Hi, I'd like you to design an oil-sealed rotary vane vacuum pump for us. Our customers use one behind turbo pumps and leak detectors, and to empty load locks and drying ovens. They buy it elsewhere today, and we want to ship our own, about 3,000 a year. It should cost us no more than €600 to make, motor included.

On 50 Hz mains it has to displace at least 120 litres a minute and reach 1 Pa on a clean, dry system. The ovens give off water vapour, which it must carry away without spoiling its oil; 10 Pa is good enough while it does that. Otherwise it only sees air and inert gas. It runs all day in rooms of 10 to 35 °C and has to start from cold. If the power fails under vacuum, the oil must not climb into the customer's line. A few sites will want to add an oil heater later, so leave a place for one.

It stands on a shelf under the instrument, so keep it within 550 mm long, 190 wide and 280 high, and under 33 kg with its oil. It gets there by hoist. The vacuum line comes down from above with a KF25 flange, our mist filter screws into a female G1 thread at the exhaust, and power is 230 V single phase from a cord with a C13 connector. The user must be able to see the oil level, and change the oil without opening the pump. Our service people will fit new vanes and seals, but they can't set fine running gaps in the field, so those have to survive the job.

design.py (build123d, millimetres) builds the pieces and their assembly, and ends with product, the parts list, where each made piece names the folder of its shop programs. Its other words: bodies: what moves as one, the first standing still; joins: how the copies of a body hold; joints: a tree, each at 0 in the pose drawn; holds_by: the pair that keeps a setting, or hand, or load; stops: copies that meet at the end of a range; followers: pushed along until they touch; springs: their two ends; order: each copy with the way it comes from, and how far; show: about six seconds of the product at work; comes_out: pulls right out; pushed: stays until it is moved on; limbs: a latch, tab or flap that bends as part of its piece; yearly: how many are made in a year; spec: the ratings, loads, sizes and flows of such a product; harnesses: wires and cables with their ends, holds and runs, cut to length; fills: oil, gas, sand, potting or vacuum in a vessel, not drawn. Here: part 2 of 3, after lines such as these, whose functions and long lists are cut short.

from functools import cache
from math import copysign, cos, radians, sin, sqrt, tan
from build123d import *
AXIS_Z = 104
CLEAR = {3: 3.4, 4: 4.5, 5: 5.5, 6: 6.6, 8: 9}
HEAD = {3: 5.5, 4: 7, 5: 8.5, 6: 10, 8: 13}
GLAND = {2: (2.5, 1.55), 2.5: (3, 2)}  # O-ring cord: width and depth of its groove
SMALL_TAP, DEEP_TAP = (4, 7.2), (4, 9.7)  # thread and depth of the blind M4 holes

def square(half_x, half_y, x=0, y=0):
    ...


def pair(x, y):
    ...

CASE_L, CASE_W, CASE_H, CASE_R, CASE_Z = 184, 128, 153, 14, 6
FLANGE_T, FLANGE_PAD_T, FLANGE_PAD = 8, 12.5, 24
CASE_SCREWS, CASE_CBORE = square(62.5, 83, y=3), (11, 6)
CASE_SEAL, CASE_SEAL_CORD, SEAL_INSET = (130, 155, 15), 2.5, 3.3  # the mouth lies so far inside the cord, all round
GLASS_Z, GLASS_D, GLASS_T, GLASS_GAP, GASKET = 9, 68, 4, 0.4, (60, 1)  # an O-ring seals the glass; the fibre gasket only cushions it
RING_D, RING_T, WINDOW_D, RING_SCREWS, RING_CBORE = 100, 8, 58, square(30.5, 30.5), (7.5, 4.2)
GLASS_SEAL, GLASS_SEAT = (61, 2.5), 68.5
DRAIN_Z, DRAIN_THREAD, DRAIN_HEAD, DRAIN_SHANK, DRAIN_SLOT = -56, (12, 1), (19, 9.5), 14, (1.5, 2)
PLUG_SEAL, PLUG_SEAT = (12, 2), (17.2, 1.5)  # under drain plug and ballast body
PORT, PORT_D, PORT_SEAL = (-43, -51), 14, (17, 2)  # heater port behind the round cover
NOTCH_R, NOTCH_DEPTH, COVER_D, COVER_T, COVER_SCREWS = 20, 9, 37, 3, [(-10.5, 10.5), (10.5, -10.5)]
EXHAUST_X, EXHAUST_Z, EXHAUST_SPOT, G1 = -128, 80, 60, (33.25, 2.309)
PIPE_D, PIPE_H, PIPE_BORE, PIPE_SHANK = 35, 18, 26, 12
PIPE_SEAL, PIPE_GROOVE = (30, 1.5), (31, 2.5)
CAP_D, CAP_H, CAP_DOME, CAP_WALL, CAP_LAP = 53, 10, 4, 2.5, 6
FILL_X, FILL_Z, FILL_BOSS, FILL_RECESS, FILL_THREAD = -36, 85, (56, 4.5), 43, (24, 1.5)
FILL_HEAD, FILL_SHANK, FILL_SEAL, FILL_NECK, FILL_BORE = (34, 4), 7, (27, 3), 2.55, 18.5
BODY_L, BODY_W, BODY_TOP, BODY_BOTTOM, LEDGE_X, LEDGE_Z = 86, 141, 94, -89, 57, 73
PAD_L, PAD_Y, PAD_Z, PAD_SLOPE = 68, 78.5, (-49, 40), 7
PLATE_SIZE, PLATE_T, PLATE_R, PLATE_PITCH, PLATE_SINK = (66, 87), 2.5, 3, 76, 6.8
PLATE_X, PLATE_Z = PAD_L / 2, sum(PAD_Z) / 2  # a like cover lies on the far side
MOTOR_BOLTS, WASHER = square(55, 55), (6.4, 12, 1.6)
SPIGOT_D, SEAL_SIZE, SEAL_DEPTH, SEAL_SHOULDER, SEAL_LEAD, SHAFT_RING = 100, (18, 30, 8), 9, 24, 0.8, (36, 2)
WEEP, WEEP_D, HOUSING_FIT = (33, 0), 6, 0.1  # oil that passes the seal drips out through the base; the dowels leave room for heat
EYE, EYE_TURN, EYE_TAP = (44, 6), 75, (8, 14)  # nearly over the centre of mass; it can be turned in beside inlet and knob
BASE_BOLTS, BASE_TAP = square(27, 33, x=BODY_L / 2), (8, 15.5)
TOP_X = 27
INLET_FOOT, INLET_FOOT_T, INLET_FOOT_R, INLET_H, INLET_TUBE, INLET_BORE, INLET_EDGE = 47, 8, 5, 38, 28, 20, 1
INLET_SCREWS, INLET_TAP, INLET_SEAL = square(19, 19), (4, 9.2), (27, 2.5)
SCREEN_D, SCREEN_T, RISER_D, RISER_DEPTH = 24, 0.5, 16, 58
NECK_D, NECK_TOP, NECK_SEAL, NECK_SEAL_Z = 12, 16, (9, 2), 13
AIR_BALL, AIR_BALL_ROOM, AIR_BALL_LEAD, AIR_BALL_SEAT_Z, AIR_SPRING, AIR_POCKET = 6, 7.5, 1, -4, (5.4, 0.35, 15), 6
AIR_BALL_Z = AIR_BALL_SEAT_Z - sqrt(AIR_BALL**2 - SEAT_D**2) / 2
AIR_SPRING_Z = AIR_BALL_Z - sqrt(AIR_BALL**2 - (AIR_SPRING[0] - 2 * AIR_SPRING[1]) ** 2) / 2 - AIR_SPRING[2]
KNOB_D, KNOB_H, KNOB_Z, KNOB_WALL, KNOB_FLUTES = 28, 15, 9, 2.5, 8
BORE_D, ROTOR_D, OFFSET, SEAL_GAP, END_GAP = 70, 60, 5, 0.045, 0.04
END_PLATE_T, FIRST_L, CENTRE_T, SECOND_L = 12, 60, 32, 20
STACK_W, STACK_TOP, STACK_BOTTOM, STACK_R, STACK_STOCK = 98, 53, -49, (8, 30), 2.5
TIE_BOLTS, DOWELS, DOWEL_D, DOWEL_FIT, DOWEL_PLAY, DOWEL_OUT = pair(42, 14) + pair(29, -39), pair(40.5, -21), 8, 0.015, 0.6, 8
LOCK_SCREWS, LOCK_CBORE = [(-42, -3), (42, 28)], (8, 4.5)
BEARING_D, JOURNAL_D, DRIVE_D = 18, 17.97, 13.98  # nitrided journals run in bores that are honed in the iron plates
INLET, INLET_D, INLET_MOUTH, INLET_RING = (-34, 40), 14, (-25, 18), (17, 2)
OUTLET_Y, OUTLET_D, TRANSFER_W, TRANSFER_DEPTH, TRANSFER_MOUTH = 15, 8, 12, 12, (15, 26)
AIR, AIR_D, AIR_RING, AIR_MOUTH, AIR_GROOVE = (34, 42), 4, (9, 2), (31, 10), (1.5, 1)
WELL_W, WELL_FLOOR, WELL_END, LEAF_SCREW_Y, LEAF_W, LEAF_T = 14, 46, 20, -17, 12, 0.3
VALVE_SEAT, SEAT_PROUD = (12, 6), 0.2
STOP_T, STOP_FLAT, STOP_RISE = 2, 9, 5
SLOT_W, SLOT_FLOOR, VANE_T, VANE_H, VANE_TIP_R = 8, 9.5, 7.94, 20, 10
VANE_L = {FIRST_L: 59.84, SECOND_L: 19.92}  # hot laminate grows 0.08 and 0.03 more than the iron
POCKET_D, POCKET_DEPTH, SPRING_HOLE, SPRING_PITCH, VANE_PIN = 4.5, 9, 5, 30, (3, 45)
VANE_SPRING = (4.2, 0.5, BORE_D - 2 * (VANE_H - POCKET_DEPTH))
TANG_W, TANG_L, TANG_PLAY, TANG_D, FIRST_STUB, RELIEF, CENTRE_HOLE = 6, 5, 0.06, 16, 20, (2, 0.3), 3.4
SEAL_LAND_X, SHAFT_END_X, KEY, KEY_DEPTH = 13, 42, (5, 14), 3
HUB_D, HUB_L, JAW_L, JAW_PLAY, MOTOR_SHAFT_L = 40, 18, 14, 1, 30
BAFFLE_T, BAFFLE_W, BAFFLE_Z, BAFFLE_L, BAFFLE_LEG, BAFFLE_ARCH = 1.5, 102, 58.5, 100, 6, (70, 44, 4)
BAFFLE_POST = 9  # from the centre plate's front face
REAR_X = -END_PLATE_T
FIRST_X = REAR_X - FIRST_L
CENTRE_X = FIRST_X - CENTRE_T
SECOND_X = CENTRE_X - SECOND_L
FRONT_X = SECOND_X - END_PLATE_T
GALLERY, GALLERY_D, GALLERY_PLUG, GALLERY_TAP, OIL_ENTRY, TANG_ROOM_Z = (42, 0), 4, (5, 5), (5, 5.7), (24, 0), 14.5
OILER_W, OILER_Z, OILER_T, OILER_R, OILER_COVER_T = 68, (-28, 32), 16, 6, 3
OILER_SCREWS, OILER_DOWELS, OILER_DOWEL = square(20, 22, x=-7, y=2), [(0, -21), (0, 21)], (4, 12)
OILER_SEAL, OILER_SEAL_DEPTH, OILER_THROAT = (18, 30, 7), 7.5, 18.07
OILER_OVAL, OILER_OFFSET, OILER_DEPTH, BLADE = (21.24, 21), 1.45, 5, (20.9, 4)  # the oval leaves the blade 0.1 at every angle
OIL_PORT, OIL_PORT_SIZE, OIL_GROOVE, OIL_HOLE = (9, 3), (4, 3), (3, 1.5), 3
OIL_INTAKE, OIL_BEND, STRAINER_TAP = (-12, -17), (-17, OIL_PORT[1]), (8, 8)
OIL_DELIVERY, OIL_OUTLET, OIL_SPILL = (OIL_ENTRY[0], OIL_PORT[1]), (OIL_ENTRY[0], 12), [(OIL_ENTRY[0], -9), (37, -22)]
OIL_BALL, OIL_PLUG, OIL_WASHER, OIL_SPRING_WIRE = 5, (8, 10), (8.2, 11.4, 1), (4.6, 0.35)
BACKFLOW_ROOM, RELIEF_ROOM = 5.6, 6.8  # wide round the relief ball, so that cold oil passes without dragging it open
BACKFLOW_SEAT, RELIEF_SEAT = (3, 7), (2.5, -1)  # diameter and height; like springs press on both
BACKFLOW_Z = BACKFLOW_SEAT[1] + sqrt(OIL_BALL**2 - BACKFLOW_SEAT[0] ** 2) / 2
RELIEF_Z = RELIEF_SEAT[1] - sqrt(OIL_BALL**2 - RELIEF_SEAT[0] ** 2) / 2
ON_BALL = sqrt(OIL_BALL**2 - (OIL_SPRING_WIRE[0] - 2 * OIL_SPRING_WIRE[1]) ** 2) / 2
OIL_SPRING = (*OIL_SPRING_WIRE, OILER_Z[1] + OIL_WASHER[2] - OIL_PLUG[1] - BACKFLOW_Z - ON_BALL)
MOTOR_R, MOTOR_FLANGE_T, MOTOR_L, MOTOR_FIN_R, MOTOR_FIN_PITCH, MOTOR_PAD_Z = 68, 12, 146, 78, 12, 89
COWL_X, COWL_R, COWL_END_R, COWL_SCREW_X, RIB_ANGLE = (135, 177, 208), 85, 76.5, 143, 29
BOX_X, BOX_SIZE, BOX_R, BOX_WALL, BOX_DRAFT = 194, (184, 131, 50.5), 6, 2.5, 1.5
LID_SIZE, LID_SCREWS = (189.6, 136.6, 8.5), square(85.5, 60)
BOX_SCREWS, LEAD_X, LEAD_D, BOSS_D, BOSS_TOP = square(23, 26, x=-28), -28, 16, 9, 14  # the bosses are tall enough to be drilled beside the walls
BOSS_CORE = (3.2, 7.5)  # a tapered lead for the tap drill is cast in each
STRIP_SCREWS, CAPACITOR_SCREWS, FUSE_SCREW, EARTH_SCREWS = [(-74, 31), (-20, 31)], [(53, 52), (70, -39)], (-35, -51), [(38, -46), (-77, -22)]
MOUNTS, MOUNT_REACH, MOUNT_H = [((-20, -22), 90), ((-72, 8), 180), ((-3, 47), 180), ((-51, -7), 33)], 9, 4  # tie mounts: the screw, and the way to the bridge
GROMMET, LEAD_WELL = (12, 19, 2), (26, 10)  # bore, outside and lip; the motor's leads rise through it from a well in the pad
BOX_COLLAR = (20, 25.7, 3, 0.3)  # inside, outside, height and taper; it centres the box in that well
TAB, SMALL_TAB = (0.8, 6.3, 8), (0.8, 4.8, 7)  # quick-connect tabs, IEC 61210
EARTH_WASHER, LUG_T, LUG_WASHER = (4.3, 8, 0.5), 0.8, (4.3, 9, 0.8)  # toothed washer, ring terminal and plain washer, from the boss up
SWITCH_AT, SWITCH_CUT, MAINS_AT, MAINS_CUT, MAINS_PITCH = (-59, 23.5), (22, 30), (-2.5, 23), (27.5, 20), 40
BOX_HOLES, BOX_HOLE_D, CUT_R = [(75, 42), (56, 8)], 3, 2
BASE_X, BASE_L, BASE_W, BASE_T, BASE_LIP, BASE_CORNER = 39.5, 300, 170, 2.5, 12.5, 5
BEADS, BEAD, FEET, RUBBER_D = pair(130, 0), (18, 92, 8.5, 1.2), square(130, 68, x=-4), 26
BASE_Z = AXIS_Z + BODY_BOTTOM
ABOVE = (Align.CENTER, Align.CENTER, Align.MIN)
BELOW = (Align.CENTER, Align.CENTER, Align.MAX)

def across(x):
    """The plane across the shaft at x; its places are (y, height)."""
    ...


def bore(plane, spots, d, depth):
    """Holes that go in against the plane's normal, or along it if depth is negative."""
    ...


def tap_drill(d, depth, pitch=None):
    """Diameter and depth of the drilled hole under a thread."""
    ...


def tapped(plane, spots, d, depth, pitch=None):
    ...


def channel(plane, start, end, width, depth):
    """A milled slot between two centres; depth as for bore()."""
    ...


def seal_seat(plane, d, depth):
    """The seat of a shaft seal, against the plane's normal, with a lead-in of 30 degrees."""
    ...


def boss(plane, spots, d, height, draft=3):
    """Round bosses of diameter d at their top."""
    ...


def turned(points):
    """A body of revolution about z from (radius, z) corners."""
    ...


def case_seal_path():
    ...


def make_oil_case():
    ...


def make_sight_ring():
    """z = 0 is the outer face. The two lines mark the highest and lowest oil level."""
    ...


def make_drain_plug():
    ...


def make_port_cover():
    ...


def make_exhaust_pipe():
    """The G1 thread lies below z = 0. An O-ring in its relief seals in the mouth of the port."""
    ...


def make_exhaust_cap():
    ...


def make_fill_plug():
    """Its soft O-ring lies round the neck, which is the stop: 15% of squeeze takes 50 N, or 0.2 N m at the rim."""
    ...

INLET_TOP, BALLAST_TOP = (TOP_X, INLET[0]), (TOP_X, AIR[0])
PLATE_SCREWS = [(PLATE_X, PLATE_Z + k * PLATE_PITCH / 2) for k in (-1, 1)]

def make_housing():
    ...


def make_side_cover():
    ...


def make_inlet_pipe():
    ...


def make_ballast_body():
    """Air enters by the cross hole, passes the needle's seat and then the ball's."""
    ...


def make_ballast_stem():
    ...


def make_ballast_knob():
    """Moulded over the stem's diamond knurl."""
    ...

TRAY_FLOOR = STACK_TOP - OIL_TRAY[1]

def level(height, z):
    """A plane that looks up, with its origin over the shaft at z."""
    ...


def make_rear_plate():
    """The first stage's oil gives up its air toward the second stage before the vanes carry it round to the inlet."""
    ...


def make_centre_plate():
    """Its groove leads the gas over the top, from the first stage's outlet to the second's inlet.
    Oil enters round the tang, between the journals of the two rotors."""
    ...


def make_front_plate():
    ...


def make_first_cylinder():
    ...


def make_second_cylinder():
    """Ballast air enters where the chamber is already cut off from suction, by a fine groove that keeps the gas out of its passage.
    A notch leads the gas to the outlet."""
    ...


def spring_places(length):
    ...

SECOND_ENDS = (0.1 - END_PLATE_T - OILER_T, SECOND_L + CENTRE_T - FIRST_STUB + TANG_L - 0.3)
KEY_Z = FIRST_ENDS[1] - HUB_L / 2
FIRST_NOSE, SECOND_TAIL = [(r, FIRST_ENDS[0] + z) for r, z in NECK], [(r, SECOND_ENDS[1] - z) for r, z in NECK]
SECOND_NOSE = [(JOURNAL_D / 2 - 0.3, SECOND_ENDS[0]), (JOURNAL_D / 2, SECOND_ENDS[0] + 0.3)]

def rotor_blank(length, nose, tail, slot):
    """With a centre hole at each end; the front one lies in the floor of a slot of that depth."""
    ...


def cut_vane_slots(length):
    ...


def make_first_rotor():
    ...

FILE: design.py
def make_second_rotor():
    front, rear = SECOND_ENDS
    with BuildPart() as rotor:
        add(rotor_blank(SECOND_L, SECOND_NOSE, SECOND_TAIL, OILER_DEPTH))
        cut_vane_slots(SECOND_L)
        with Locations(*[(side * (TANG_W - TANG_PLAY + JOURNAL_D) / 2, 0, rear) for side in (1, -1)]):
            Box(JOURNAL_D, ROTOR_D, TANG_L, align=BELOW, mode=Mode.SUBTRACT)
        with Locations((0, 0, front)):
            Box(BLADE[1], ROTOR_D, OILER_DEPTH, align=ABOVE, mode=Mode.SUBTRACT)
    return rotor.part


def vane(length):
    """It stands on its back, x along the shaft, with its tip up."""
    shoulder = VANE_H - VANE_TIP_R + sqrt(VANE_TIP_R**2 - VANE_T**2 / 4)
    with BuildPart() as part:
        with BuildSketch(Plane.YZ):
            with BuildLine():
                Polyline((-VANE_T / 2, shoulder), (-VANE_T / 2, 0), (VANE_T / 2, 0), (VANE_T / 2, shoulder))
                ThreePointArc((VANE_T / 2, shoulder), (0, VANE_H), (-VANE_T / 2, shoulder))
            make_face()
        extrude(amount=VANE_L[length] / 2, both=True)
        bore(Plane.XY, [(x - length / 2, 0) for x in spring_places(length)], POCKET_D, -POCKET_DEPTH)
    return part.part


def make_first_vane():
    return vane(FIRST_L)


def make_second_vane():
    return vane(SECOND_L)


def coil(outer, wire, length):
    with BuildPart() as spring:
        Cylinder(outer / 2, length, align=ABOVE)
        Cylinder(outer / 2 - wire, length, align=ABOVE, mode=Mode.SUBTRACT)
    return spring.part


def make_vane_spring():
    return coil(*VANE_SPRING)


def make_backflow_spring():
    return coil(*OIL_SPRING)


def make_ballast_spring():
    return coil(*AIR_SPRING)


LEAF_L = OUTLET_Y - LEAF_SCREW_Y


def make_valve_seat():
    """A rubber sleeve, tight in the outlet. It stands proud, so that the reed presses on it and holds the vacuum at rest."""
    return sleeve(OUTLET_D, VALVE_SEAT[0] + 0.2, VALVE_SEAT[1])


def make_valve_leaf():
    """A flat reed: its own spring lays it on the seat, and the atmosphere over the oil holds it shut."""
    with BuildPart() as leaf:
        with BuildSketch():
            with Locations((LEAF_L / 2, 0)):
                SlotCenterToCenter(LEAF_L, LEAF_W)
            Circle(CLEAR[4] / 2, mode=Mode.SUBTRACT)
        extrude(amount=LEAF_T)
    return leaf.part


STOP_ARM = 22


def make_valve_stop():
    hinge = Axis((STOP_FLAT, 0, 2 * STOP_T), (0, -1, 0))
    arm = Plane(origin=(STOP_FLAT + 2 * STOP_T * sin(radians(STOP_RISE)), 0, 2 * STOP_T * (1 - cos(radians(STOP_RISE)))),
                x_dir=(cos(radians(STOP_RISE)), 0, sin(radians(STOP_RISE))), z_dir=(-sin(radians(STOP_RISE)), 0, cos(radians(STOP_RISE))))
    with BuildPart() as stop:
        for plane, length in ((Plane.XY, STOP_FLAT), (arm.shift_origin(arm.from_local_coords((STOP_ARM, 0, 0))), -STOP_ARM)):
            with BuildSketch(plane):
                Circle(LEAF_W / 2)
                with Locations((length / 2, 0)):
                    Rectangle(abs(length), LEAF_W)
            extrude(amount=STOP_T)
        with BuildSketch(Plane.YZ.offset(STOP_FLAT)):
            Rectangle(LEAF_W, STOP_T, align=(Align.CENTER, Align.MIN))
        revolve(axis=hinge, revolution_arc=STOP_RISE)
        bore(Plane.XY, [(0, 0)], CLEAR[4], -STOP_T)
    return stop.part


POST_X, POST = CENTRE_X + BAFFLE_POST, (4.3, 8, BAFFLE_Z - BAFFLE_T - TRAY_FLOOR)


def make_baffle():
    """Its legs lie under the upper tie bolts; its roof covers both valves, and is screwed to a post between them."""
    with BuildPart() as baffle:
        with BuildSketch(Plane.YZ) as section:
            inner = BAFFLE_Z - BAFFLE_T
            Polygon((BAFFLE_LEG, -BAFFLE_T), (BAFFLE_Z, -BAFFLE_T), (BAFFLE_Z, BAFFLE_L), (inner, BAFFLE_L), (inner, 0), (BAFFLE_LEG, 0), align=None)
            fillet(section.vertices().sort_by_distance((inner, 0, 0))[0], BAFFLE_T)
            fillet(section.vertices().sort_by_distance((BAFFLE_Z, -BAFFLE_T, 0))[0], 2 * BAFFLE_T)
        extrude(amount=BAFFLE_W / 2, both=True)
        with BuildSketch():
            RectangleRounded(BAFFLE_ARCH[0], 2 * BAFFLE_ARCH[1], BAFFLE_ARCH[2])
        extrude(amount=-BAFFLE_T, mode=Mode.SUBTRACT)
        bore(Plane.XY, TIE_BOLTS[:2], CLEAR[6], BAFFLE_T)
        bore(level(BAFFLE_Z, POST_X - FRONT_X), [(0, 0)], CLEAR[4], BAFFLE_T)
    return baffle.part


OILER_SIZE, OILER_MID = (OILER_W, OILER_Z[1] - OILER_Z[0]), sum(OILER_Z) / 2
SUCTION_PATH = [OIL_INTAKE, OIL_BEND, (-OIL_PORT[0], OIL_PORT[1])]
OILER_ENDS = [level(z, -OILER_T / 2) for z in OILER_Z]
VALVE_TAPS = [(OIL_PLUG[0], OIL_PLUG[1] + extra) for extra in (3, 1)]  # below and above


def make_oil_pump_body():
    """z = 0 lies on the front plate, with the seal; the pump is in the outer face.
    The backflow valve stands above the delivery hole, and the relief valve hangs below it."""
    back, face, (bottom, top), valve = Plane.XY, Plane.XY.offset(-OILER_T), OILER_ENDS, [(OIL_DELIVERY[0], 0)]
    width, depth = OIL_PORT_SIZE
    with BuildPart() as body:
        with BuildSketch(), Locations((0, OILER_MID)):
            RectangleRounded(*OILER_SIZE, OILER_R)
        extrude(amount=-OILER_T)
        bore(back, OILER_SCREWS, CLEAR[4], OILER_T)
        bore(back, OILER_DOWELS, OILER_DOWEL[0] + DOWEL_FIT, OILER_T)
        seal_seat(back, OILER_SEAL[1], OILER_SEAL_DEPTH)
        bore(back, [(0, 0)], OILER_THROAT, OILER_T)
        with BuildSketch(face), Locations((0, -OILER_OFFSET)):
            Ellipse(OILER_OVAL[0] / 2, OILER_OVAL[1] / 2)
        extrude(amount=OILER_DEPTH, mode=Mode.SUBTRACT)
        # From the strainer to the pump, and on to the valves
        bore(bottom, [(OIL_INTAKE[0], 0)], STRAINER_TAP[0], -STRAINER_TAP[1])
        bore(bottom, [(OIL_INTAKE[0], 0)], tap_drill(*STRAINER_TAP)[0], OILER_Z[0] - OIL_INTAKE[1] - width / 2)
        bore(face, [OIL_INTAKE], width, -OILER_T / 2)
        for ends in (SUCTION_PATH[:2], SUCTION_PATH[1:], (OIL_PORT, OIL_DELIVERY)):
            channel(face, *ends, width, -depth)
        bore(face, [OIL_DELIVERY], OIL_HOLE, -OILER_T / 2 - 2)
        for end, z, (d, seat), room, (thread, deep) in zip(OILER_ENDS, OILER_Z, (RELIEF_SEAT, BACKFLOW_SEAT), (RELIEF_ROOM, BACKFLOW_ROOM), VALVE_TAPS):
            tapped(end, valve, thread, copysign(deep, z))
            bore(end, valve, room, z - seat)
            bore(end, valve, d, z - OIL_DELIVERY[1])
        # From the backflow valve to the front plate; from the relief valve back under the oil
        bore(back, [OIL_OUTLET], OIL_HOLE, OILER_T / 2)
        channel(back, OIL_OUTLET, OIL_ENTRY, *OIL_GROOVE)
        bore(face, OIL_SPILL[:1], OIL_HOLE, -OILER_T / 2)
        channel(face, *OIL_SPILL, width, -depth)
    return body.part


def make_oil_pump_cover():
    with BuildPart() as cover:
        with BuildSketch():
            with Locations((0, OILER_MID)):
                RectangleRounded(*OILER_SIZE, OILER_R)
            with Locations(*OILER_SCREWS):
                Circle(CLEAR[4] / 2, mode=Mode.SUBTRACT)
        extrude(amount=OILER_COVER_T)
    return cover.part


BLADE_T, BLADE_H = BLADE[1] - 0.1, OILER_DEPTH - 0.1


def make_oil_pump_blade():
    with BuildPart() as blade:
        with BuildSketch():
            SlotOverall(BLADE[0], BLADE_T)
        extrude(amount=BLADE_H)
    return blade.part


# ---------------------------------------------------------------- switch box and base

# The box's near wall, leaning with its draft; its places are (x, height above the underside)
BOX_FRONT = Plane(origin=(0, BOX_SIZE[2] * tan(radians(BOX_DRAFT)) - BOX_SIZE[1] / 2, 0), x_dir=(1, 0, 0), z_dir=(0, -cos(radians(BOX_DRAFT)), -sin(radians(BOX_DRAFT))))
FITTING_SCREWS = [*STRIP_SCREWS, *CAPACITOR_SCREWS, FUSE_SCREW]
BOX_BOSSES = [*FITTING_SCREWS, *EARTH_SCREWS, *[place for place, _ in MOUNTS]]
MAINS_SCREWS = [(MAINS_AT[0] + k * MAINS_PITCH / 2, MAINS_AT[1]) for k in (-1, 1)]


def tray(size, radius, draft, edge):
    """A drafted block, widest at z = 0, that reaches down by size[2]."""
    with BuildPart() as block:
        with BuildSketch():
            RectangleRounded(*size[:2], radius)
        extrude(amount=-size[2], taper=draft)
        fillet(block.faces().sort_by(Axis.Z)[0].edges(), edge)
    return block.part


@cache
def box_room():
    floor = Plane.XY.offset(BOX_WALL)
    with BuildPart() as bosses:
        boss(floor, BOX_BOSSES, BOSS_D, BOSS_TOP - BOX_WALL, 4)
        with BuildSketch(Plane.XY.offset(BOSS_TOP)), Locations(*BOX_BOSSES):
            Circle(BOSS_CORE[0] / 2)
        extrude(amount=-BOSS_CORE[1], taper=3.5, mode=Mode.SUBTRACT)
        for x, y in LID_SCREWS:
            with BuildSketch(floor), Locations((x * (1 + 6 / abs(x)), y * (1 + 6 / abs(y)))):
                RectangleRounded(22.5, 22.5, 5.5)
            extrude(amount=BOX_SIZE[2], taper=BOX_DRAFT)
    with BuildPart() as room:
        with Locations((0, 0, BOX_SIZE[2])):
            add(tray([v - k * BOX_WALL for v, k in zip(BOX_SIZE, (2, 2, 1))], BOX_R - BOX_WALL, BOX_DRAFT, 1))
        add(bosses.part, mode=Mode.SUBTRACT)
    return room.part


def box_casting():
    inner, outer, height, taper = BOX_COLLAR[0] / 2, BOX_COLLAR[1] / 2, *BOX_COLLAR[2:]
    with BuildPart() as box:
        with Locations((0, 0, BOX_SIZE[2])):
            add(tray(BOX_SIZE, BOX_R, BOX_DRAFT, 2.5))
        with Locations((LEAD_X, 0)):
            add(turned([(inner, 0), (inner + taper, -height), (outer - taper, -height), (outer, 0)]))
        add(box_room(), mode=Mode.SUBTRACT)
    return box.part


def make_switch_box():
    with BuildPart() as box:
        add(box_casting())
        tapped(Plane.XY.offset(BOX_SIZE[2]), LID_SCREWS, *SMALL_TAP)
        tapped(Plane.XY.offset(BOSS_TOP), BOX_BOSSES, *SMALL_TAP)
        bore(Plane.XY, BOX_SCREWS, CLEAR[5], -BOX_WALL)
        bore(Plane.XY, [(LEAD_X, 0)], LEAD_D, -BOX_WALL)
        with BuildSketch(BOX_FRONT):
            for spot, size in ((SWITCH_AT, SWITCH_CUT), (MAINS_AT, MAINS_CUT)):
                with Locations(spot):
                    RectangleRounded(*size, CUT_R)
        extrude(amount=-2 * BOX_WALL, mode=Mode.SUBTRACT)
        bore(BOX_FRONT, MAINS_SCREWS, CLEAR[3], 2 * BOX_WALL)
        bore(BOX_FRONT, BOX_HOLES, BOX_HOLE_D, 2 * BOX_WALL)
    return box.part


def lid_room():
    return tray([v - k * BOX_WALL for v, k in zip(LID_SIZE, (1.6, 1.6, 1))], BOX_R + 0.5, 4, 0.8)


def make_box_lid():
    """It lies on its top, with its rim at z = 0."""
    with BuildPart() as lid:
        add(tray(LID_SIZE, BOX_R + 2.5, 3, 2))
        add(lid_room(), mode=Mode.SUBTRACT)
        with BuildSketch(Plane.XY.offset(-LID_SIZE[2])), Locations(*LID_SCREWS):
            Circle(CLEAR[4] / 2 + 0.3)
        extrude(amount=BOX_WALL, taper=6.5, mode=Mode.SUBTRACT)
    return lid.part


BASE_HOLES = [(x - BASE_X, y) for x, y in (*BASE_BOLTS, WEEP)]


def make_base():
    """z = 0 is its top."""
    length, width, radius, rise = BEAD
    with BuildPart() as base:
        with BuildSketch(Plane.YZ) as section:
            for inset, mode in ((0, Mode.ADD), (BASE_T, Mode.SUBTRACT)):
                with Locations((0, -2 * BASE_LIP)):
                    RectangleRounded(BASE_W - 2 * inset, 4 * BASE_LIP - 2 * inset, 2 * BASE_T - inset, mode=mode)
        extrude(amount=BASE_L / 2, both=True)
        with BuildSketch(Plane.XZ):
            RectangleRounded(BASE_L, 2 * BASE_LIP, BASE_CORNER)
        extrude(amount=BASE_W, both=True, mode=Mode.INTERSECT)
        for z, mode in ((0, Mode.ADD), (-BASE_T, Mode.SUBTRACT)):
            for place in BEADS:
                for grow in (rise, 0):
                    with BuildSketch(Plane.XY.offset(z + rise - grow)), Locations(place):
                        RectangleRounded(length + 2 * grow, width + 2 * grow, radius + grow)
                loft(ruled=True, mode=mode)
        bore(Plane.XY, BASE_HOLES, CLEAR[8], BASE_T)
        bore(Plane.XY, FEET, CLEAR[5], BASE_T)
    return base.part


# ---------------------------------------------------------------- bought parts

def hexagon(flats, height):
    with BuildPart() as part:
        with BuildSketch():
            RegularPolygon(flats / 2, 6, major_radius=False)
        extrude(amount=height)
    return part.part


@cache
def screw(kind, d, length):
    r = d / 2
    shank = [(0, -length), (0.8 * r, -length), (r, 0.2 * r - length)]
    with BuildPart() as part:
        if kind == "ISO4762":
            add(turned([*shank, (r, 0), (HEAD[d] / 2, 0), (HEAD[d] / 2, 0.9 * d), (0.45 * HEAD[d], d), (0, d)]))
        elif kind == "ISO10642":
            add(turned([*shank, (r, -1.24 * r), (2.24 * r, 0), (0, 0)]))
        elif kind == "ISO7045":
            add(turned([*shank, (r, 0), (d, 0), (d, 0.35 * d), (0.85 * d, 0.6 * d), (0.6 * d, 0.775 * d), (0, 0.775 * d)]))
            with Locations((0, 0, 0.775 * d)), PolarLocations(0, 2, angular_range=180):
                Box(d, 0.2 * d, 0.45 * d, align=BELOW, mode=Mode.SUBTRACT)
        else:
            add(turned([*shank, (r, 0), (0, 0)]))
        if kind == "ISO4017":
            add(hexagon(HEAD[d], 0.665 * d))
        elif kind != "ISO7045":
            with Locations((0, 0, d * (kind == "ISO4762") - 0.45 * d)):
                add(hexagon({"ISO4762": 0.8, "ISO10642": 0.66, "ISO4026": 0.5}[kind] * d, d), mode=Mode.SUBTRACT)
    return part.part


@cache
def lock_nut(d):
    flats, height, top = {3: (5.5, 2.4, 4), 5: (8, 4.7, 6.2)}[d]
    with BuildPart() as nut:
        add([hexagon(flats, height), turned([(0, height), (0.47 * flats, height), (0.4 * flats, top), (0, top)])])
        Hole(d / 2)
    return nut.part


def sleeve(inner, outer, length):
    return coil(outer, (outer - inner) / 2, length)


@cache
def pin(d, length):
    with BuildPart() as part:
        Cylinder(d / 2, length, align=ABOVE)
        chamfer(part.edges().filter_by(GeomType.CIRCLE), d / 10)
    return part.part


@cache
def o_ring(inner, cord):
    return Torus((inner + cord) / 2, cord / 2)


def make_case_seal():
    path = case_seal_path()
    with BuildPart() as seal:
        with BuildSketch(Plane(origin=path @ 0, z_dir=path % 0)):
            Circle(CASE_SEAL_CORD / 2)
        sweep(path=path)
    return seal.part


def make_shaft_seal():
    """One lip holds the oil in while the pump runs; the other holds the air out when it stands under vacuum."""
    lip, outer, width = SEAL_SIZE[0] / 2 - 0.2, SEAL_SIZE[1] / 2 + 0.03, SEAL_SIZE[2]
    half = [(lip, 1.5), (lip + 1, 0.5), (lip + 2.4, 0.5), (lip + 2.4, width / 2 - 0.75), (outer - 1.5, width / 2 - 0.75), (outer - 1.5, 0), (outer, 0)]
    return turned([(lip + 1, width / 2), *half, *[(r, width - z) for r, z in half[::-1]]])


def make_oil_pump_seal():
    lip, outer, width = OILER_SEAL[0] / 2 - 0.2, OILER_SEAL[1] / 2 + 0.03, OILER_SEAL[2]
    return turned([(lip + 1, 0.5), (lip + 2.4, 0.5), (lip + 2.4, width - 1.5), (outer - 1.5, width - 1.5), (outer - 1.5, 0), (outer, 0), (outer, width), (lip + 1, width), (lip, 2)])


def make_strainer():
    """Its thread lies below z = 0."""
    with BuildPart() as strainer:
        add([turned([(0, -6), (4, -6), (4, 0), (6.5, 0), (6.5, 25), (0, 25)]), hexagon(13, 4)])
        add(turned([(0, -6), (2.5, -6), (2.5, 4), (5.7, 4), (5.7, 24), (0, 24)]), mode=Mode.SUBTRACT)
        with Locations((0, 0, 14.5)), PolarLocations(6, 6):
            Box(4, 4.5, 16, mode=Mode.SUBTRACT)
    return strainer.part


def make_screen():
    with BuildPart() as screen:
        with BuildSketch():
            Circle(SCREEN_D / 2)
            with GridLocations(2.4, 2.4, 6, 6):
                Rectangle(2, 2, mode=Mode.SUBTRACT)
        extrude(amount=SCREEN_T)
    return screen.part


def make_centring_ring():
    """KF25; z = 0 lies on the flange."""
    with BuildPart() as ring:
        add(turned([(12, -2), (13, -2), (13, 0), (20, 0), (20, 3.9), (18.8, 3.9), (18.8, 2.5), (14, 2.5), (14, 3.9), (13, 3.9), (13, 5.9), (12, 5.9)]))
        with Locations((0, 0, 2.5)):
            Torus(16.4, 2.3)
    return ring.part


def make_eye_bolt():
    with BuildPart() as eye:
        add(turned([(0, -13), (3.4, -13), (4, -12.4), (4, 0), (8, 0), (8, 3.5), (5, 7), (0, 7)]))
        with Locations((0, 0, 18.5)):
            Torus(13.7, 4, rotation=(90, 0, 0))
    return eye.part


def make_rubber_foot():
    """z = 0 bears under the base."""
    r, h = RUBBER_D / 2, BASE_Z - BASE_T
    return turned([(0, -h), (r - 1.5, -h), (r, 1.5 - h), (r, -2), (r - 2, 0), (2.5, 0), (2.5, 9.5), (2, 10), (0, 10)])


def make_key():
    with BuildPart() as key:
        with BuildSketch():
            SlotOverall(KEY[1], KEY[0])
        extrude(amount=KEY[0])
    return key.part


def sectors(count, angle, start, z, length):
    """Jaws of the coupling, or the legs of its spider."""
    with BuildPart() as jaws:
        with BuildSketch(Plane.XY.offset(z)):
            with PolarLocations(0, count, start_angle=start):
                Polygon((0, 0), (HUB_D, -HUB_D * tan(radians(angle / 2))), (HUB_D, HUB_D * tan(radians(angle / 2))), align=None)
            Circle(HUB_D / 2, mode=Mode.INTERSECT)
            Circle(HUB_D / 4, mode=Mode.SUBTRACT)
        extrude(amount=length)
    return jaws.part


KEY_TOP = DRIVE_D / 2 - KEY_DEPTH + KEY[0]


def make_hub():
    """Keyway and set screw face -x."""
    with BuildPart() as hub:
        add([sleeve(14, HUB_D, HUB_L), sectors(3, 36, 0, HUB_L, JAW_L - JAW_PLAY)])
        Box(KEY_TOP + 0.3, KEY[0], HUB_L, align=(Align.MAX, Align.CENTER, Align.MIN), mode=Mode.SUBTRACT)
        bore(Plane.YZ, [(0, HUB_L / 2)], 5, HUB_D)
    return hub.part


def make_spider():
    """It floats between the hubs and clears both shafts, so that no thrust reaches the rotor."""
    length = JAW_L - 2 * JAW_PLAY
    with BuildPart() as spider:
        add([sleeve(15, HUB_D / 2, length), sectors(6, 24, 30, 0, length)])
    return spider.part


def cowl_section(inset):
    with BuildSketch() as section:
        with BuildLine():
            ThreePointArc((81, -26), (COWL_R, 0), (81, 26))
            Polyline((81, 26), (62, 66), (36, 78.5), (0, 78.5), (0, -78.5), (36, -78.5), (62, -66), (81, -26))
        make_face()
        mirror(about=Plane.YZ)
        fillet(section.vertices().filter_by(lambda v: abs(v.Y) > 30), 14)
        if inset:
            offset(amount=-inset)
    return section.sketch


# Outward from the four ribs of the motor, at the cowl's screws
COWL_SEATS = [Rot(a, 0, 0) * Plane(origin=(COWL_SCREW_X, COWL_R + 1.5, 0), x_dir=(1, 0, 0), z_dir=(0, 1, 0)).location
              for a in (RIB_ANGLE, -RIB_ANGLE, 180 + RIB_ANGLE, 180 - RIB_ANGLE)]
MOTOR_PAD_X = BOX_X - BODY_L + LEAD_X


def make_motor():
    """Frame, flange and cowl; x = 0 is the flange face. The shaft is IEC 71; the flange is made to order for the pump."""
    with BuildPart() as cowl:
        for inset, mode in ((0, Mode.ADD), (1.2, Mode.SUBTRACT)):
            extrude(across(COWL_X[0]) * cowl_section(inset), COWL_X[1] - COWL_X[0] - inset, dir=(1, 0, 0), mode=mode)
            r = COWL_END_R - inset
            with Locations(across(0)):
                add(turned([(0, COWL_X[1] - 2), (r, COWL_X[1] - 2), (r - 2, COWL_X[2] - 7), (r - 4, COWL_X[2] - 2.5 - inset), (r - 9, COWL_X[2] - inset), (0, COWL_X[2] - inset)]), mode=mode)
        with BuildSketch(across(COWL_X[2])):  # grille
            for radius, count in ((22, 10), (34, 16), (46, 22), (58, 28)):
                with PolarLocations(radius, count):
                    Rectangle(8, 8)
        extrude(amount=-2, mode=Mode.SUBTRACT)
    with BuildPart() as fins:
        with BuildSketch(across(MOTOR_FLANGE_T + 3)):
            with GridLocations(0, MOTOR_FIN_PITCH, 1, 4):
                Rectangle(2 * MOTOR_FIN_R, 2.5)
            with GridLocations(MOTOR_FIN_PITCH, 0, 8, 1):
                Rectangle(2.5, 2 * MOTOR_FIN_R)
            with PolarLocations(MOTOR_R, 4, start_angle=38.5):
                Rectangle(14, 2.5)
            with PolarLocations(MOTOR_R, 4, start_angle=51.5):
                Rectangle(14, 2.5)
        extrude(amount=COWL_X[0] - MOTOR_FLANGE_T)
        with Locations(across(0)):
            add(turned([(0, 0), (MOTOR_R - 8, 0), (MOTOR_FIN_R - 1, 22), (MOTOR_FIN_R - 1, MOTOR_L), (0, MOTOR_L)]), mode=Mode.INTERSECT)
    with BuildPart() as motor:
        with Locations(across(0)):
            add(turned([(0, -3), (SPIGOT_D / 2 - 0.02, -3), (SPIGOT_D / 2 - 0.02, 0), (MOTOR_R + 3, 0), (MOTOR_R + 3, MOTOR_FLANGE_T), (MOTOR_R, MOTOR_FLANGE_T),
                        (MOTOR_R, MOTOR_L), (MOTOR_R - 12, MOTOR_L + 14), (0, MOTOR_L + 14)]))
        with BuildSketch(across(0)):
            RectangleRounded(132, 132, 12)
        extrude(amount=MOTOR_FLANGE_T)
        add([fins.part, cowl.part])
        for seat in COWL_SEATS:
            with Locations(seat):
                with Locations((-COWL_SCREW_X, 0, -9)):
                    Box(COWL_X[0] - 4, 13, 12, align=(Align.MIN, Align.CENTER, Align.MAX))
                Box(2 * (COWL_SCREW_X - COWL_X[0]), 20, 21, align=BELOW)
                Cylinder(2, 10, align=BELOW, mode=Mode.SUBTRACT)
        with Locations((MOTOR_PAD_X, 0, MOTOR_PAD_Z)):
            Box(62, 70, 32, align=BELOW)
        bore(Plane.XY.offset(MOTOR_PAD_Z), [(MOTOR_PAD_X, 0)], *LEAD_WELL)
        bore(Plane.XY.offset(MOTOR_PAD_Z), [(BOX_X - BODY_L + x, y) for x, y in BOX_SCREWS], 5, 12)
        bore(across(0), MOTOR_BOLTS, CLEAR[6], -MOTOR_FLANGE_T)
        bore(across(-3), [(0, 0)], 15.1, -MOTOR_L - 17)
    return motor.part


def make_motor_shaft():
    """With its key toward +x, and its fan; z = 0 is the flange face."""
    fan = COWL_X[1] - 12
    with BuildPart() as shaft:
        add(turned([(0, -MOTOR_SHAFT_L), (DRIVE_D / 2, -MOTOR_SHAFT_L), (DRIVE_D / 2, -3), (7.5, -3), (7.5, fan), (62, fan), (62, fan + 2), (14, fan + 2), (14, fan + 26), (0, fan + 26)]))
        with Locations((0, 0, HUB_L / 2 - MOTOR_SHAFT_L)):
            Box(KEY_TOP, KEY[0], KEY[1], align=(Align.MIN, Align.CENTER, Align.CENTER))
        with BuildSketch(Plane.XY.offset(fan)), PolarLocations(38, 8):
            Rectangle(50, 2)
        extrude(amount=26)
    return shaft.part


# Tabs are placed by their tips
SWITCH_TABS, MAINS_PINS = [(x, y, -27) for x, y in square(5.5, 6)], [(-7, -2), (7, -2), (0, 4)]
MAINS_TABS = [(x, y, -23.5) for x, y in MAINS_PINS]
STRIP_W, STRIP_PITCH, STRIP_SEAT, STRIP_BARRIER = 20, 10, 8, (1.2, 14)
MOTOR_ROW, BOX_ROW = ([(k * STRIP_PITCH, side * STRIP_W / 4, STRIP_SEAT) for k in (-1.5, -0.5, 0.5, 1.5)] for side in (-1, 1))
ROCK = 12


def make_switch():
    """Panel face at z = 0, with its frame and four tabs."""
    with BuildPart() as switch:
        with BuildSketch():
            RectangleRounded(31, 36, 1.5)
        extrude(amount=4)
        with BuildSketch():
            RectangleRounded(SWITCH_CUT[0] - 0.2, SWITCH_CUT[1] - 0.2, 2)
        extrude(amount=-18)
        with Locations((0, 0, -BOX_WALL - 0.15)):  # catches
            Box(10, SWITCH_CUT[1] + 1, 2, align=BELOW)
        with Locations(*SWITCH_TABS):
            Box(*TAB[:2], 9, align=ABOVE)
        with Locations((0, 0, 4)):
            Box(19.4, 26, 9, align=BELOW, mode=Mode.SUBTRACT)
    return switch.part


def make_rocker():
    """Its pivot is the x axis."""
    with BuildPart() as rocker:
        with BuildSketch(Plane.YZ):
            Polygon((-11.5, -2), (11.5, -2), (11.5, 6), (0, 5), (-11.5, 6), align=None)
        extrude(amount=9.6, both=True)
    return rocker.part


def make_switch_boot():
    with BuildPart() as boot:
        Box(23.5, 30, 8, align=ABOVE)
        fillet(boot.faces().sort_by(Axis.Z)[-1].edges(), 1.5)
        Box(21.5, 28, 7, align=ABOVE, mode=Mode.SUBTRACT)
    return boot.part


def make_mains_inlet():
    """IEC 60320 C14; panel face at z = 0."""
    with BuildPart() as inlet:
        with BuildSketch() as flange:
            Polygon((-27, 0), (-14, -11.5), (14, -11.5), (27, 0), (14, 11.5), (-14, 11.5), align=None)
            fillet(flange.vertices(), 5)
        extrude(amount=3)
        with BuildSketch(Plane.XY.offset(4.5)):
            RectangleRounded(MAINS_CUT[0] - 0.3, MAINS_CUT[1] - 0.3, 2.5)
        extrude(amount=-20)
        with BuildSketch(Plane.XY.offset(4.5)):
            Polygon((-12, -8), (12, -8), (12, 3.5), (7.5, 8), (-7.5, 8), (-12, 3.5), align=None)
        extrude(amount=-17, mode=Mode.SUBTRACT)
        with Locations(*MAINS_PINS):
            Box(2, 4, 14, align=BELOW)
        with Locations(*MAINS_TABS):
            Box(*TAB, align=ABOVE)
        bore(Plane.XY, pair(MAINS_PITCH / 2, 0), CLEAR[3], -3)
    return inlet.part


def make_terminal_strip():
    """Each way has a screw for a motor lead and one for the box's wires."""
    with BuildPart() as strip:
        pitch = STRIP_SCREWS[1][0] - STRIP_SCREWS[0][0]
        Box(pitch + 10, STRIP_W, 2, align=ABOVE)
        Box(4 * STRIP_PITCH, STRIP_W, STRIP_SEAT, align=ABOVE)
        with GridLocations(STRIP_PITCH, 0, 5, 1):
            Box(STRIP_BARRIER[0], STRIP_W, STRIP_BARRIER[1], align=ABOVE)
        with Locations(*MOTOR_ROW, *BOX_ROW):
            add(turned([(0, 0), (1.75, 0), (1.75, LUG_T), (3.5, LUG_T), (3.5, 2.5), (2.5, 3.5), (0, 3.5)]))
        bore(Plane.XY, pair(pitch / 2, 0), CLEAR[4], -2)
    return strip.part


CAPACITOR_Y = -26
CAPACITOR_TABS = [(-41, CAPACITOR_Y + y, 12) for y in (8, -8)]


def make_capacitor():
    """The origin lies under the hole of its ear."""
    with BuildPart() as capacitor:
        Box(12, 18, 2, align=ABOVE)
        with Locations((0, CAPACITOR_Y, BOX_WALL - BOSS_TOP)):
            Box(66, 36, 30, align=ABOVE)
        with Locations(*CAPACITOR_TABS):
            Box(*TAB[::-1], align=(Align.MIN, Align.CENTER, Align.CENTER))
        bore(Plane.XY, [(0, 0)], CLEAR[4], -2)
    return capacitor.part


START_CLIP_R = 19
START_AXIS = (27, BOX_WALL + START_CLIP_R - BOSS_TOP)
START_TABS = [(-62, START_AXIS[0], START_AXIS[1] + z) for z in (7, -7)]  # one over the other, clear of the inlet's wires


def make_start_capacitor():
    """A can in its clip; the origin lies under the hole of the clip's ear."""
    with BuildPart() as capacitor:
        Box(12, 18, 2, align=ABOVE)
        with Locations(Plane.YZ.offset(-54)), Locations(START_AXIS):
            Cylinder(18, 70, align=ABOVE)
        with Locations(Plane.YZ), Locations(START_AXIS):
            Cylinder(START_CLIP_R, 12)
        with Locations((0, 10, 0)):
            Box(12, 4, 2, align=ABOVE)
        with Locations(*START_TABS):
            Box(*TAB[::-1], align=(Align.MIN, Align.CENTER, Align.CENTER))
        bore(Plane.XY, [(0, 0)], CLEAR[4], -2)
    return capacitor.part


FUSE_TABS = [(0, 10, 18), (0, 32, 18)]


def make_fuse_holder():
    """Shrouded, with its fuse."""
    with BuildPart() as holder:
        Box(12, 14, 2, align=ABOVE)
        with Locations((0, 21, 0)):
            Box(12, 30, 11, align=ABOVE)
        with Locations(*FUSE_TABS):
            Box(*SMALL_TAB, rotation=(0, 0, 90), align=BELOW)
        bore(Plane.XY, [(0, 0)], CLEAR[4], -2)
    return holder.part

def make_tie_mount():
    """The origin lies under its screw hole. The wires lie along y on the bridge, and the tie passes under it."""
    with BuildPart() as mount:
        Box(9, 9.5, 2, align=ABOVE)
        Box(MOUNT_REACH, 9.5, 2, align=(Align.MIN, Align.CENTER, Align.MIN))
        with Locations((MOUNT_REACH, 0)):
            Box(4, 9.5, MOUNT_H, align=ABOVE)
            Box(8, 4, 2, align=ABOVE, mode=Mode.SUBTRACT)
        bore(Plane.XY, [(0, 0)], CLEAR[4], -2)
    return mount.part


def make_grommet():
    """Its groove takes the floor of the box, whose underside is z = 0."""
    inner, outer, lip, groove = GROMMET[0] / 2, GROMMET[1] / 2, GROMMET[2], LEAD_D / 2
    with BuildPart() as grommet:
        add(turned([(inner, -lip), (outer, -lip), (outer, 0), (groove, 0), (groove, BOX_WALL), (outer, BOX_WALL), (outer, BOX_WALL + lip), (inner, BOX_WALL + lip)]))
        rims = grommet.edges().filter_by(GeomType.CIRCLE).group_by(Axis.Z)
        fillet(rims[0] + rims[-1], 1)
    return grommet.part


# ---------------------------------------------------------------- places in the product

UP, DOWN, FORE, AFT, NEAR, FAR = (0, 0, 1), (0, 0, -1), (-1, 0, 0), (1, 0, 0), (0, -1, 0), (0, 1, 0)


def point(x, y, height):
    return (x, y, AXIS_Z + height)


def at(x, y, height, way=UP):
    """A place whose z axis points the given way; along the shaft, its y axis points up."""
    return Plane(origin=point(x, y, height), x_dir=(0, way[0], 0) if way[0] else (1, 0, 0), z_dir=way).location


def station(x):
    return at(x, 0, 0, AFT)


def on_valve(x, length, height):
    return at(x + length / 2, LEAF_SCREW_Y, WELL_FLOOR + height) * Rot(0, 0, 90)


def spot(place, *where):
    return tuple(round(v, 2) for v in (place * Pos(*where)).position)


STAGES = ((FIRST_X, FIRST_L), (SECOND_X, SECOND_L))
VANE_BACKS = ((ROTOR_D / 2 - VANE_H, UP), (ROTOR_D / 2 + VANE_H - BORE_D, DOWN))
SPRING_XS = [x + z for x, length in STAGES for z in spring_places(length)]
SPRING_FOOT = VANE_BACKS[1][0] - POCKET_DEPTH
OILER_X, HUB_X = FRONT_X - OILER_T / 2, (SHAFT_END_X - HUB_L, BODY_L - MOTOR_SHAFT_L + HUB_L)
OIL_VALVES = [("backflow", BACKFLOW_Z, 1), ("oil relief", RELIEF_Z, -1)]
CROSS_HOLE_XS = (REAR_X + END_PLATE_T / 2, CENTRE_X + TANG_ROOM_Z, FRONT_X + END_PLATE_T / 2)
GLASS_X, COVER_X = RING_T - CASE_L - GLASS_GAP - GLASS_T, NOTCH_DEPTH - CASE_L
IN_BOX = at(BOX_X, 0, MOTOR_PAD_Z)
ON_SWITCH, ON_MAINS = (IN_BOX * BOX_FRONT.location * Pos(*place) for place in (SWITCH_AT, MAINS_AT))
ON_STRIP = IN_BOX * Pos((STRIP_SCREWS[0][0] + STRIP_SCREWS[1][0]) / 2, STRIP_SCREWS[0][1], BOSS_TOP)
ON_CAPACITOR, ON_START, ON_FUSE, *ON_EARTHS = (IN_BOX * Pos(*place, BOSS_TOP) for place in (*CAPACITOR_SCREWS, FUSE_SCREW, *EARTH_SCREWS))
ON_MOUNTS = [IN_BOX * Pos(*place, BOSS_TOP) * Rot(0, 0, turn) for place, turn in MOUNTS]
LUG_TOP = EARTH_WASHER[2] + LUG_T
LID_TOP = BOX_SIZE[2] + BOX_WALL

if __name__ == "__main__":
    first_vane, second_vane, leaf, stop, side_cover = make_first_vane(), make_second_vane(), make_valve_leaf(), make_valve_stop(), make_side_cover()
    vane_spring, hub, foot = make_vane_spring(), make_hub(), make_rubber_foot()
    washer, valve_seat, oil_spring, tie_mount = sleeve(*WASHER), make_valve_seat(), make_backflow_spring(), make_tie_mount()
    assembly = Compound(children=[
        at(0, 0, 0) * make_housing(),  # Centre housing-1
        at(BASE_X, 0, BODY_BOTTOM) * make_base(),  # Base-1
        *[at(x, y, BODY_BOTTOM - BASE_T, DOWN) * screw("ISO4017", 8, 16) for x, y in BASE_BOLTS],  # Base bolt
        *[at(BASE_X + x, y, BODY_BOTTOM - BASE_T) * foot for x, y in FEET],  # Rubber foot
        *[at(BASE_X + x, y, BODY_BOTTOM) * lock_nut(5) for x, y in FEET],  # Foot nut
        station(SEAL_DEPTH - SEAL_SIZE[2]) * make_shaft_seal(),  # Shaft seal-1
        station(GLAND[2][1] / 2) * o_ring(*SHAFT_RING),  # Shaft O-ring-1
        at(GLAND[2][1] / 2, *INLET, AFT) * o_ring(*INLET_RING),  # Suction O-ring-1
        at(GLAND[2][1] / 2, *AIR, AFT) * o_ring(*AIR_RING),  # Air O-ring-1
        station(REAR_X) * make_rear_plate(),  # Rear plate-1
        station(FIRST_X) * make_first_cylinder(),  # First cylinder-1
        station(CENTRE_X) * make_centre_plate(),  # Centre plate-1
        station(SECOND_X) * make_second_cylinder(),  # Second cylinder-1
        station(FRONT_X) * make_front_plate(),  # Front plate-1
        *[at(x, STACK_W / 2 + 0.5, GALLERY[1], FAR) * screw("ISO4026", *GALLERY_PLUG) for x in CROSS_HOLE_XS],  # Gallery plug
        *[at(DOWEL_OUT, y, z, FORE) * pin(DOWEL_D, 90) for y, z in DOWELS],  # Rear dowel
        *[at(FRONT_X, y, z, AFT) * pin(DOWEL_D, 45) for y, z in DOWELS],  # Front dowel
        *[at(x, y, z, way) * screw("ISO4762", 4, 16) for x, way in ((-LOCK_CBORE[1], AFT), (FRONT_X + LOCK_CBORE[1], FORE)) for y, z in LOCK_SCREWS],  # Lock screw
        station(FIRST_X) * make_first_rotor(),  # First rotor-1
        station(SECOND_X) * make_second_rotor(),  # Second rotor-1
        *[at(FIRST_X + FIRST_L / 2, 0, z, way) * first_vane for z, way in VANE_BACKS],  # First vane
        *[at(SECOND_X + SECOND_L / 2, 0, z, way) * second_vane for z, way in VANE_BACKS],  # Second vane
        *[at(x, 0, SPRING_FOOT) * vane_spring for x in SPRING_XS],  # Vane spring
        *[at(x, 0, SPRING_FOOT) * pin(*VANE_PIN) for x in SPRING_XS],  # Spring pin
        *[on_valve(*stage, SEAT_PROUD - VALVE_SEAT[1]) * Pos(LEAF_L, 0) * valve_seat for stage in STAGES],  # Valve seat
        *[on_valve(*stage, 0) * leaf for stage in STAGES],  # Valve leaf
        *[on_valve(*stage, LEAF_T) * stop for stage in STAGES],  # Valve stop
        *[on_valve(*stage, LEAF_T + STOP_T) * screw("ISO4762", 4, 8) for stage in STAGES],  # Valve screw
        station(FRONT_X) * make_baffle(),  # Baffle-1
        at(POST_X, 0, TRAY_FLOOR) * sleeve(*POST),  # Baffle post-1
        at(POST_X, 0, BAFFLE_Z) * screw("ISO4762", 4, 16),  # Baffle screw-1
        *[at(FRONT_X - t, y, z, FORE) * washer for (y, z), t in zip(TIE_BOLTS, (BAFFLE_T, BAFFLE_T, 0, 0))],  # Tie washer
        *[at(FRONT_X - t - WASHER[2], y, z, FORE) * screw("ISO4762", 6, 150) for (y, z), t in zip(TIE_BOLTS, (BAFFLE_T, BAFFLE_T, 0, 0))],  # Tie bolt
        station(FRONT_X) * make_oil_pump_body(),  # Oil pump body-1
        station(FRONT_X - OILER_SEAL_DEPTH) * make_oil_pump_seal(),  # Oil pump seal-1
        at(FRONT_X - OILER_T + 0.05, 0, -OILER_OFFSET, AFT) * Rot(0, 0, 90) * make_oil_pump_blade(),  # Oil pump blade-1
        station(FRONT_X - OILER_T - OILER_COVER_T) * make_oil_pump_cover(),  # Oil pump cover-1
        at(OILER_X, OIL_INTAKE[0], OILER_Z[0], DOWN) * Rot(0, 0, 30) * make_strainer(),  # Oil strainer-1
        at(OILER_X, OIL_DELIVERY[0], BACKFLOW_Z) * Sphere(OIL_BALL / 2),  # Backflow ball-1
        at(OILER_X, OIL_DELIVERY[0], RELIEF_Z) * Sphere(OIL_BALL / 2),  # Relief ball-1
        *[at(OILER_X, OIL_DELIVERY[0], z + way * ON_BALL, (0, 0, way)) * oil_spring for _, z, way in OIL_VALVES],  # Backflow spring
        at(OILER_X, OIL_DELIVERY[0], OILER_Z[1]) * sleeve(*OIL_WASHER),  # Backflow washer-1
        at(OILER_X, OIL_DELIVERY[0], OILER_Z[1] + OIL_WASHER[2]) * screw("ISO4762", *OIL_PLUG),  # Backflow plug-1
        at(OILER_X, OIL_DELIVERY[0], RELIEF_Z - ON_BALL - OIL_SPRING[2] - OIL_PLUG[1], DOWN) * screw("ISO4026", *OIL_PLUG),  # Relief screw-1
        *[at(FRONT_X - OILER_DOWEL[1] / 2, y, z, AFT) * pin(*OILER_DOWEL) for y, z in OILER_DOWELS],  # Oil pump dowel
        *[at(FRONT_X - OILER_T - OILER_COVER_T, y, z, FORE) * screw("ISO4762", 4, 25) for y, z in OILER_SCREWS],  # Oil pump screw
        at(0, 0, 0) * make_oil_case(),  # Oil case-1
        station(-GLAND[CASE_SEAL_CORD][1] / 2) * make_case_seal(),  # Case seal-1
        *[at(CASE_CBORE[1] - FLANGE_PAD_T, y, z, FORE) * screw("ISO4762", 6, 16) for y, z in CASE_SCREWS],  # Case screw
        at(GLASS_X + GLASS_T + GLAND[GLASS_SEAL[1]][1] / 2, 0, GLASS_Z, AFT) * o_ring(*GLASS_SEAL),  # Glass O-ring-1
        at(GLASS_X, 0, GLASS_Z, AFT) * Cylinder(GLASS_D / 2, GLASS_T, align=ABOVE),  # Sight glass-1
        at(GLASS_X, 0, GLASS_Z, FORE) * sleeve(GASKET[0], GLASS_D, GASKET[1]),  # Glass gasket-1
        at(-CASE_L, 0, GLASS_Z, AFT) * make_sight_ring(),  # Sight ring-1
        *[at(RING_CBORE[1] - CASE_L, y, z + GLASS_Z, FORE) * screw("ISO4762", 4, 10) for y, z in RING_SCREWS],  # Ring screw
        at(-CASE_L, 0, DRAIN_Z, FORE) * Rot(0, 0, 60) * make_drain_plug(),  # Drain plug-1
        at(PLUG_SEAT[1] / 2 - CASE_L, 0, DRAIN_Z, AFT) * o_ring(*PLUG_SEAL),  # Plug O-ring-1
        at(COVER_X + GLAND[2][1] / 2, *PORT, AFT) * o_ring(*PORT_SEAL),  # Port O-ring-1
        at(COVER_X - COVER_T, *PORT, AFT) * make_port_cover(),  # Port cover-1
        *[at(COVER_X - COVER_T, PORT[0] + y, PORT[1] + z, FORE) * screw("ISO4762", 3, 8) for y, z in COVER_SCREWS],  # Port screw
        at(EXHAUST_X, 0, EXHAUST_Z) * Rot(0, 0, 45) * make_exhaust_pipe(),  # Exhaust pipe-1
        at(EXHAUST_X, 0, EXHAUST_Z - PIPE_GROOVE[1] / 2) * o_ring(*PIPE_SEAL),  # Exhaust O-ring-1
        at(EXHAUST_X, 0, EXHAUST_Z + PIPE_H - CAP_LAP) * make_exhaust_cap(),  # Exhaust cap-1
        at(FILL_X, 0, FILL_Z) * make_fill_plug(),  # Fill plug-1
        at(FILL_X, 0, FILL_Z + FILL_NECK / 2) * o_ring(*FILL_SEAL),  # Fill O-ring-1
        at(*INLET_TOP, BODY_TOP - SCREEN_T - 0.1) * make_screen(),  # Inlet screen-1
        at(*INLET_TOP, BODY_TOP - GLAND[INLET_SEAL[1]][1] / 2) * o_ring(*INLET_SEAL),  # Inlet O-ring-1
        at(*INLET_TOP, BODY_TOP) * make_inlet_pipe(),  # Inlet pipe-1
        at(*INLET_TOP, BODY_TOP + INLET_H) * make_centring_ring(),  # Centring ring-1
        *[at(TOP_X + x, INLET[0] + y, BODY_TOP + INLET_FOOT_T) * screw("ISO4762", 4, 16) for x, y in INLET_SCREWS],  # Inlet screw
        at(*BALLAST_TOP, BODY_TOP + AIR_SPRING_Z) * make_ballast_spring(),  # Ballast spring-1
        at(*BALLAST_TOP, BODY_TOP + AIR_BALL_Z) * Sphere(AIR_BALL / 2),  # Ballast ball-1
        at(*BALLAST_TOP, BODY_TOP - PLUG_SEAT[1] / 2) * o_ring(*PLUG_SEAL),  # Plug O-ring-2
        at(*BALLAST_TOP, BODY_TOP) * make_ballast_body(),  # Ballast body-1
        at(*BALLAST_TOP, BODY_TOP + NECK_SEAL_Z) * o_ring(*NECK_SEAL),  # Knob O-ring-1
        at(*BALLAST_TOP, BODY_TOP) * make_ballast_stem(),  # Ballast stem-1
        at(*BALLAST_TOP, BODY_TOP + KNOB_Z) * make_ballast_knob(),  # Ballast knob-1
        at(*EYE, BODY_TOP) * Rot(0, 0, EYE_TURN) * make_eye_bolt(),  # Eye bolt-1
        *[at(PLATE_X, way[1] * PAD_Y, PLATE_Z, way) * side_cover for way in (NEAR, FAR)],  # Side cover
        *[at(x, way[1] * (PAD_Y + PLATE_T), z, way) * screw("ISO10642", 3, 8) for way in (NEAR, FAR) for x, z in PLATE_SCREWS],  # Cover screw
        at(FIRST_X + KEY_Z, KEY_DEPTH - DRIVE_D / 2, 0, NEAR) * make_key(),  # Key-1
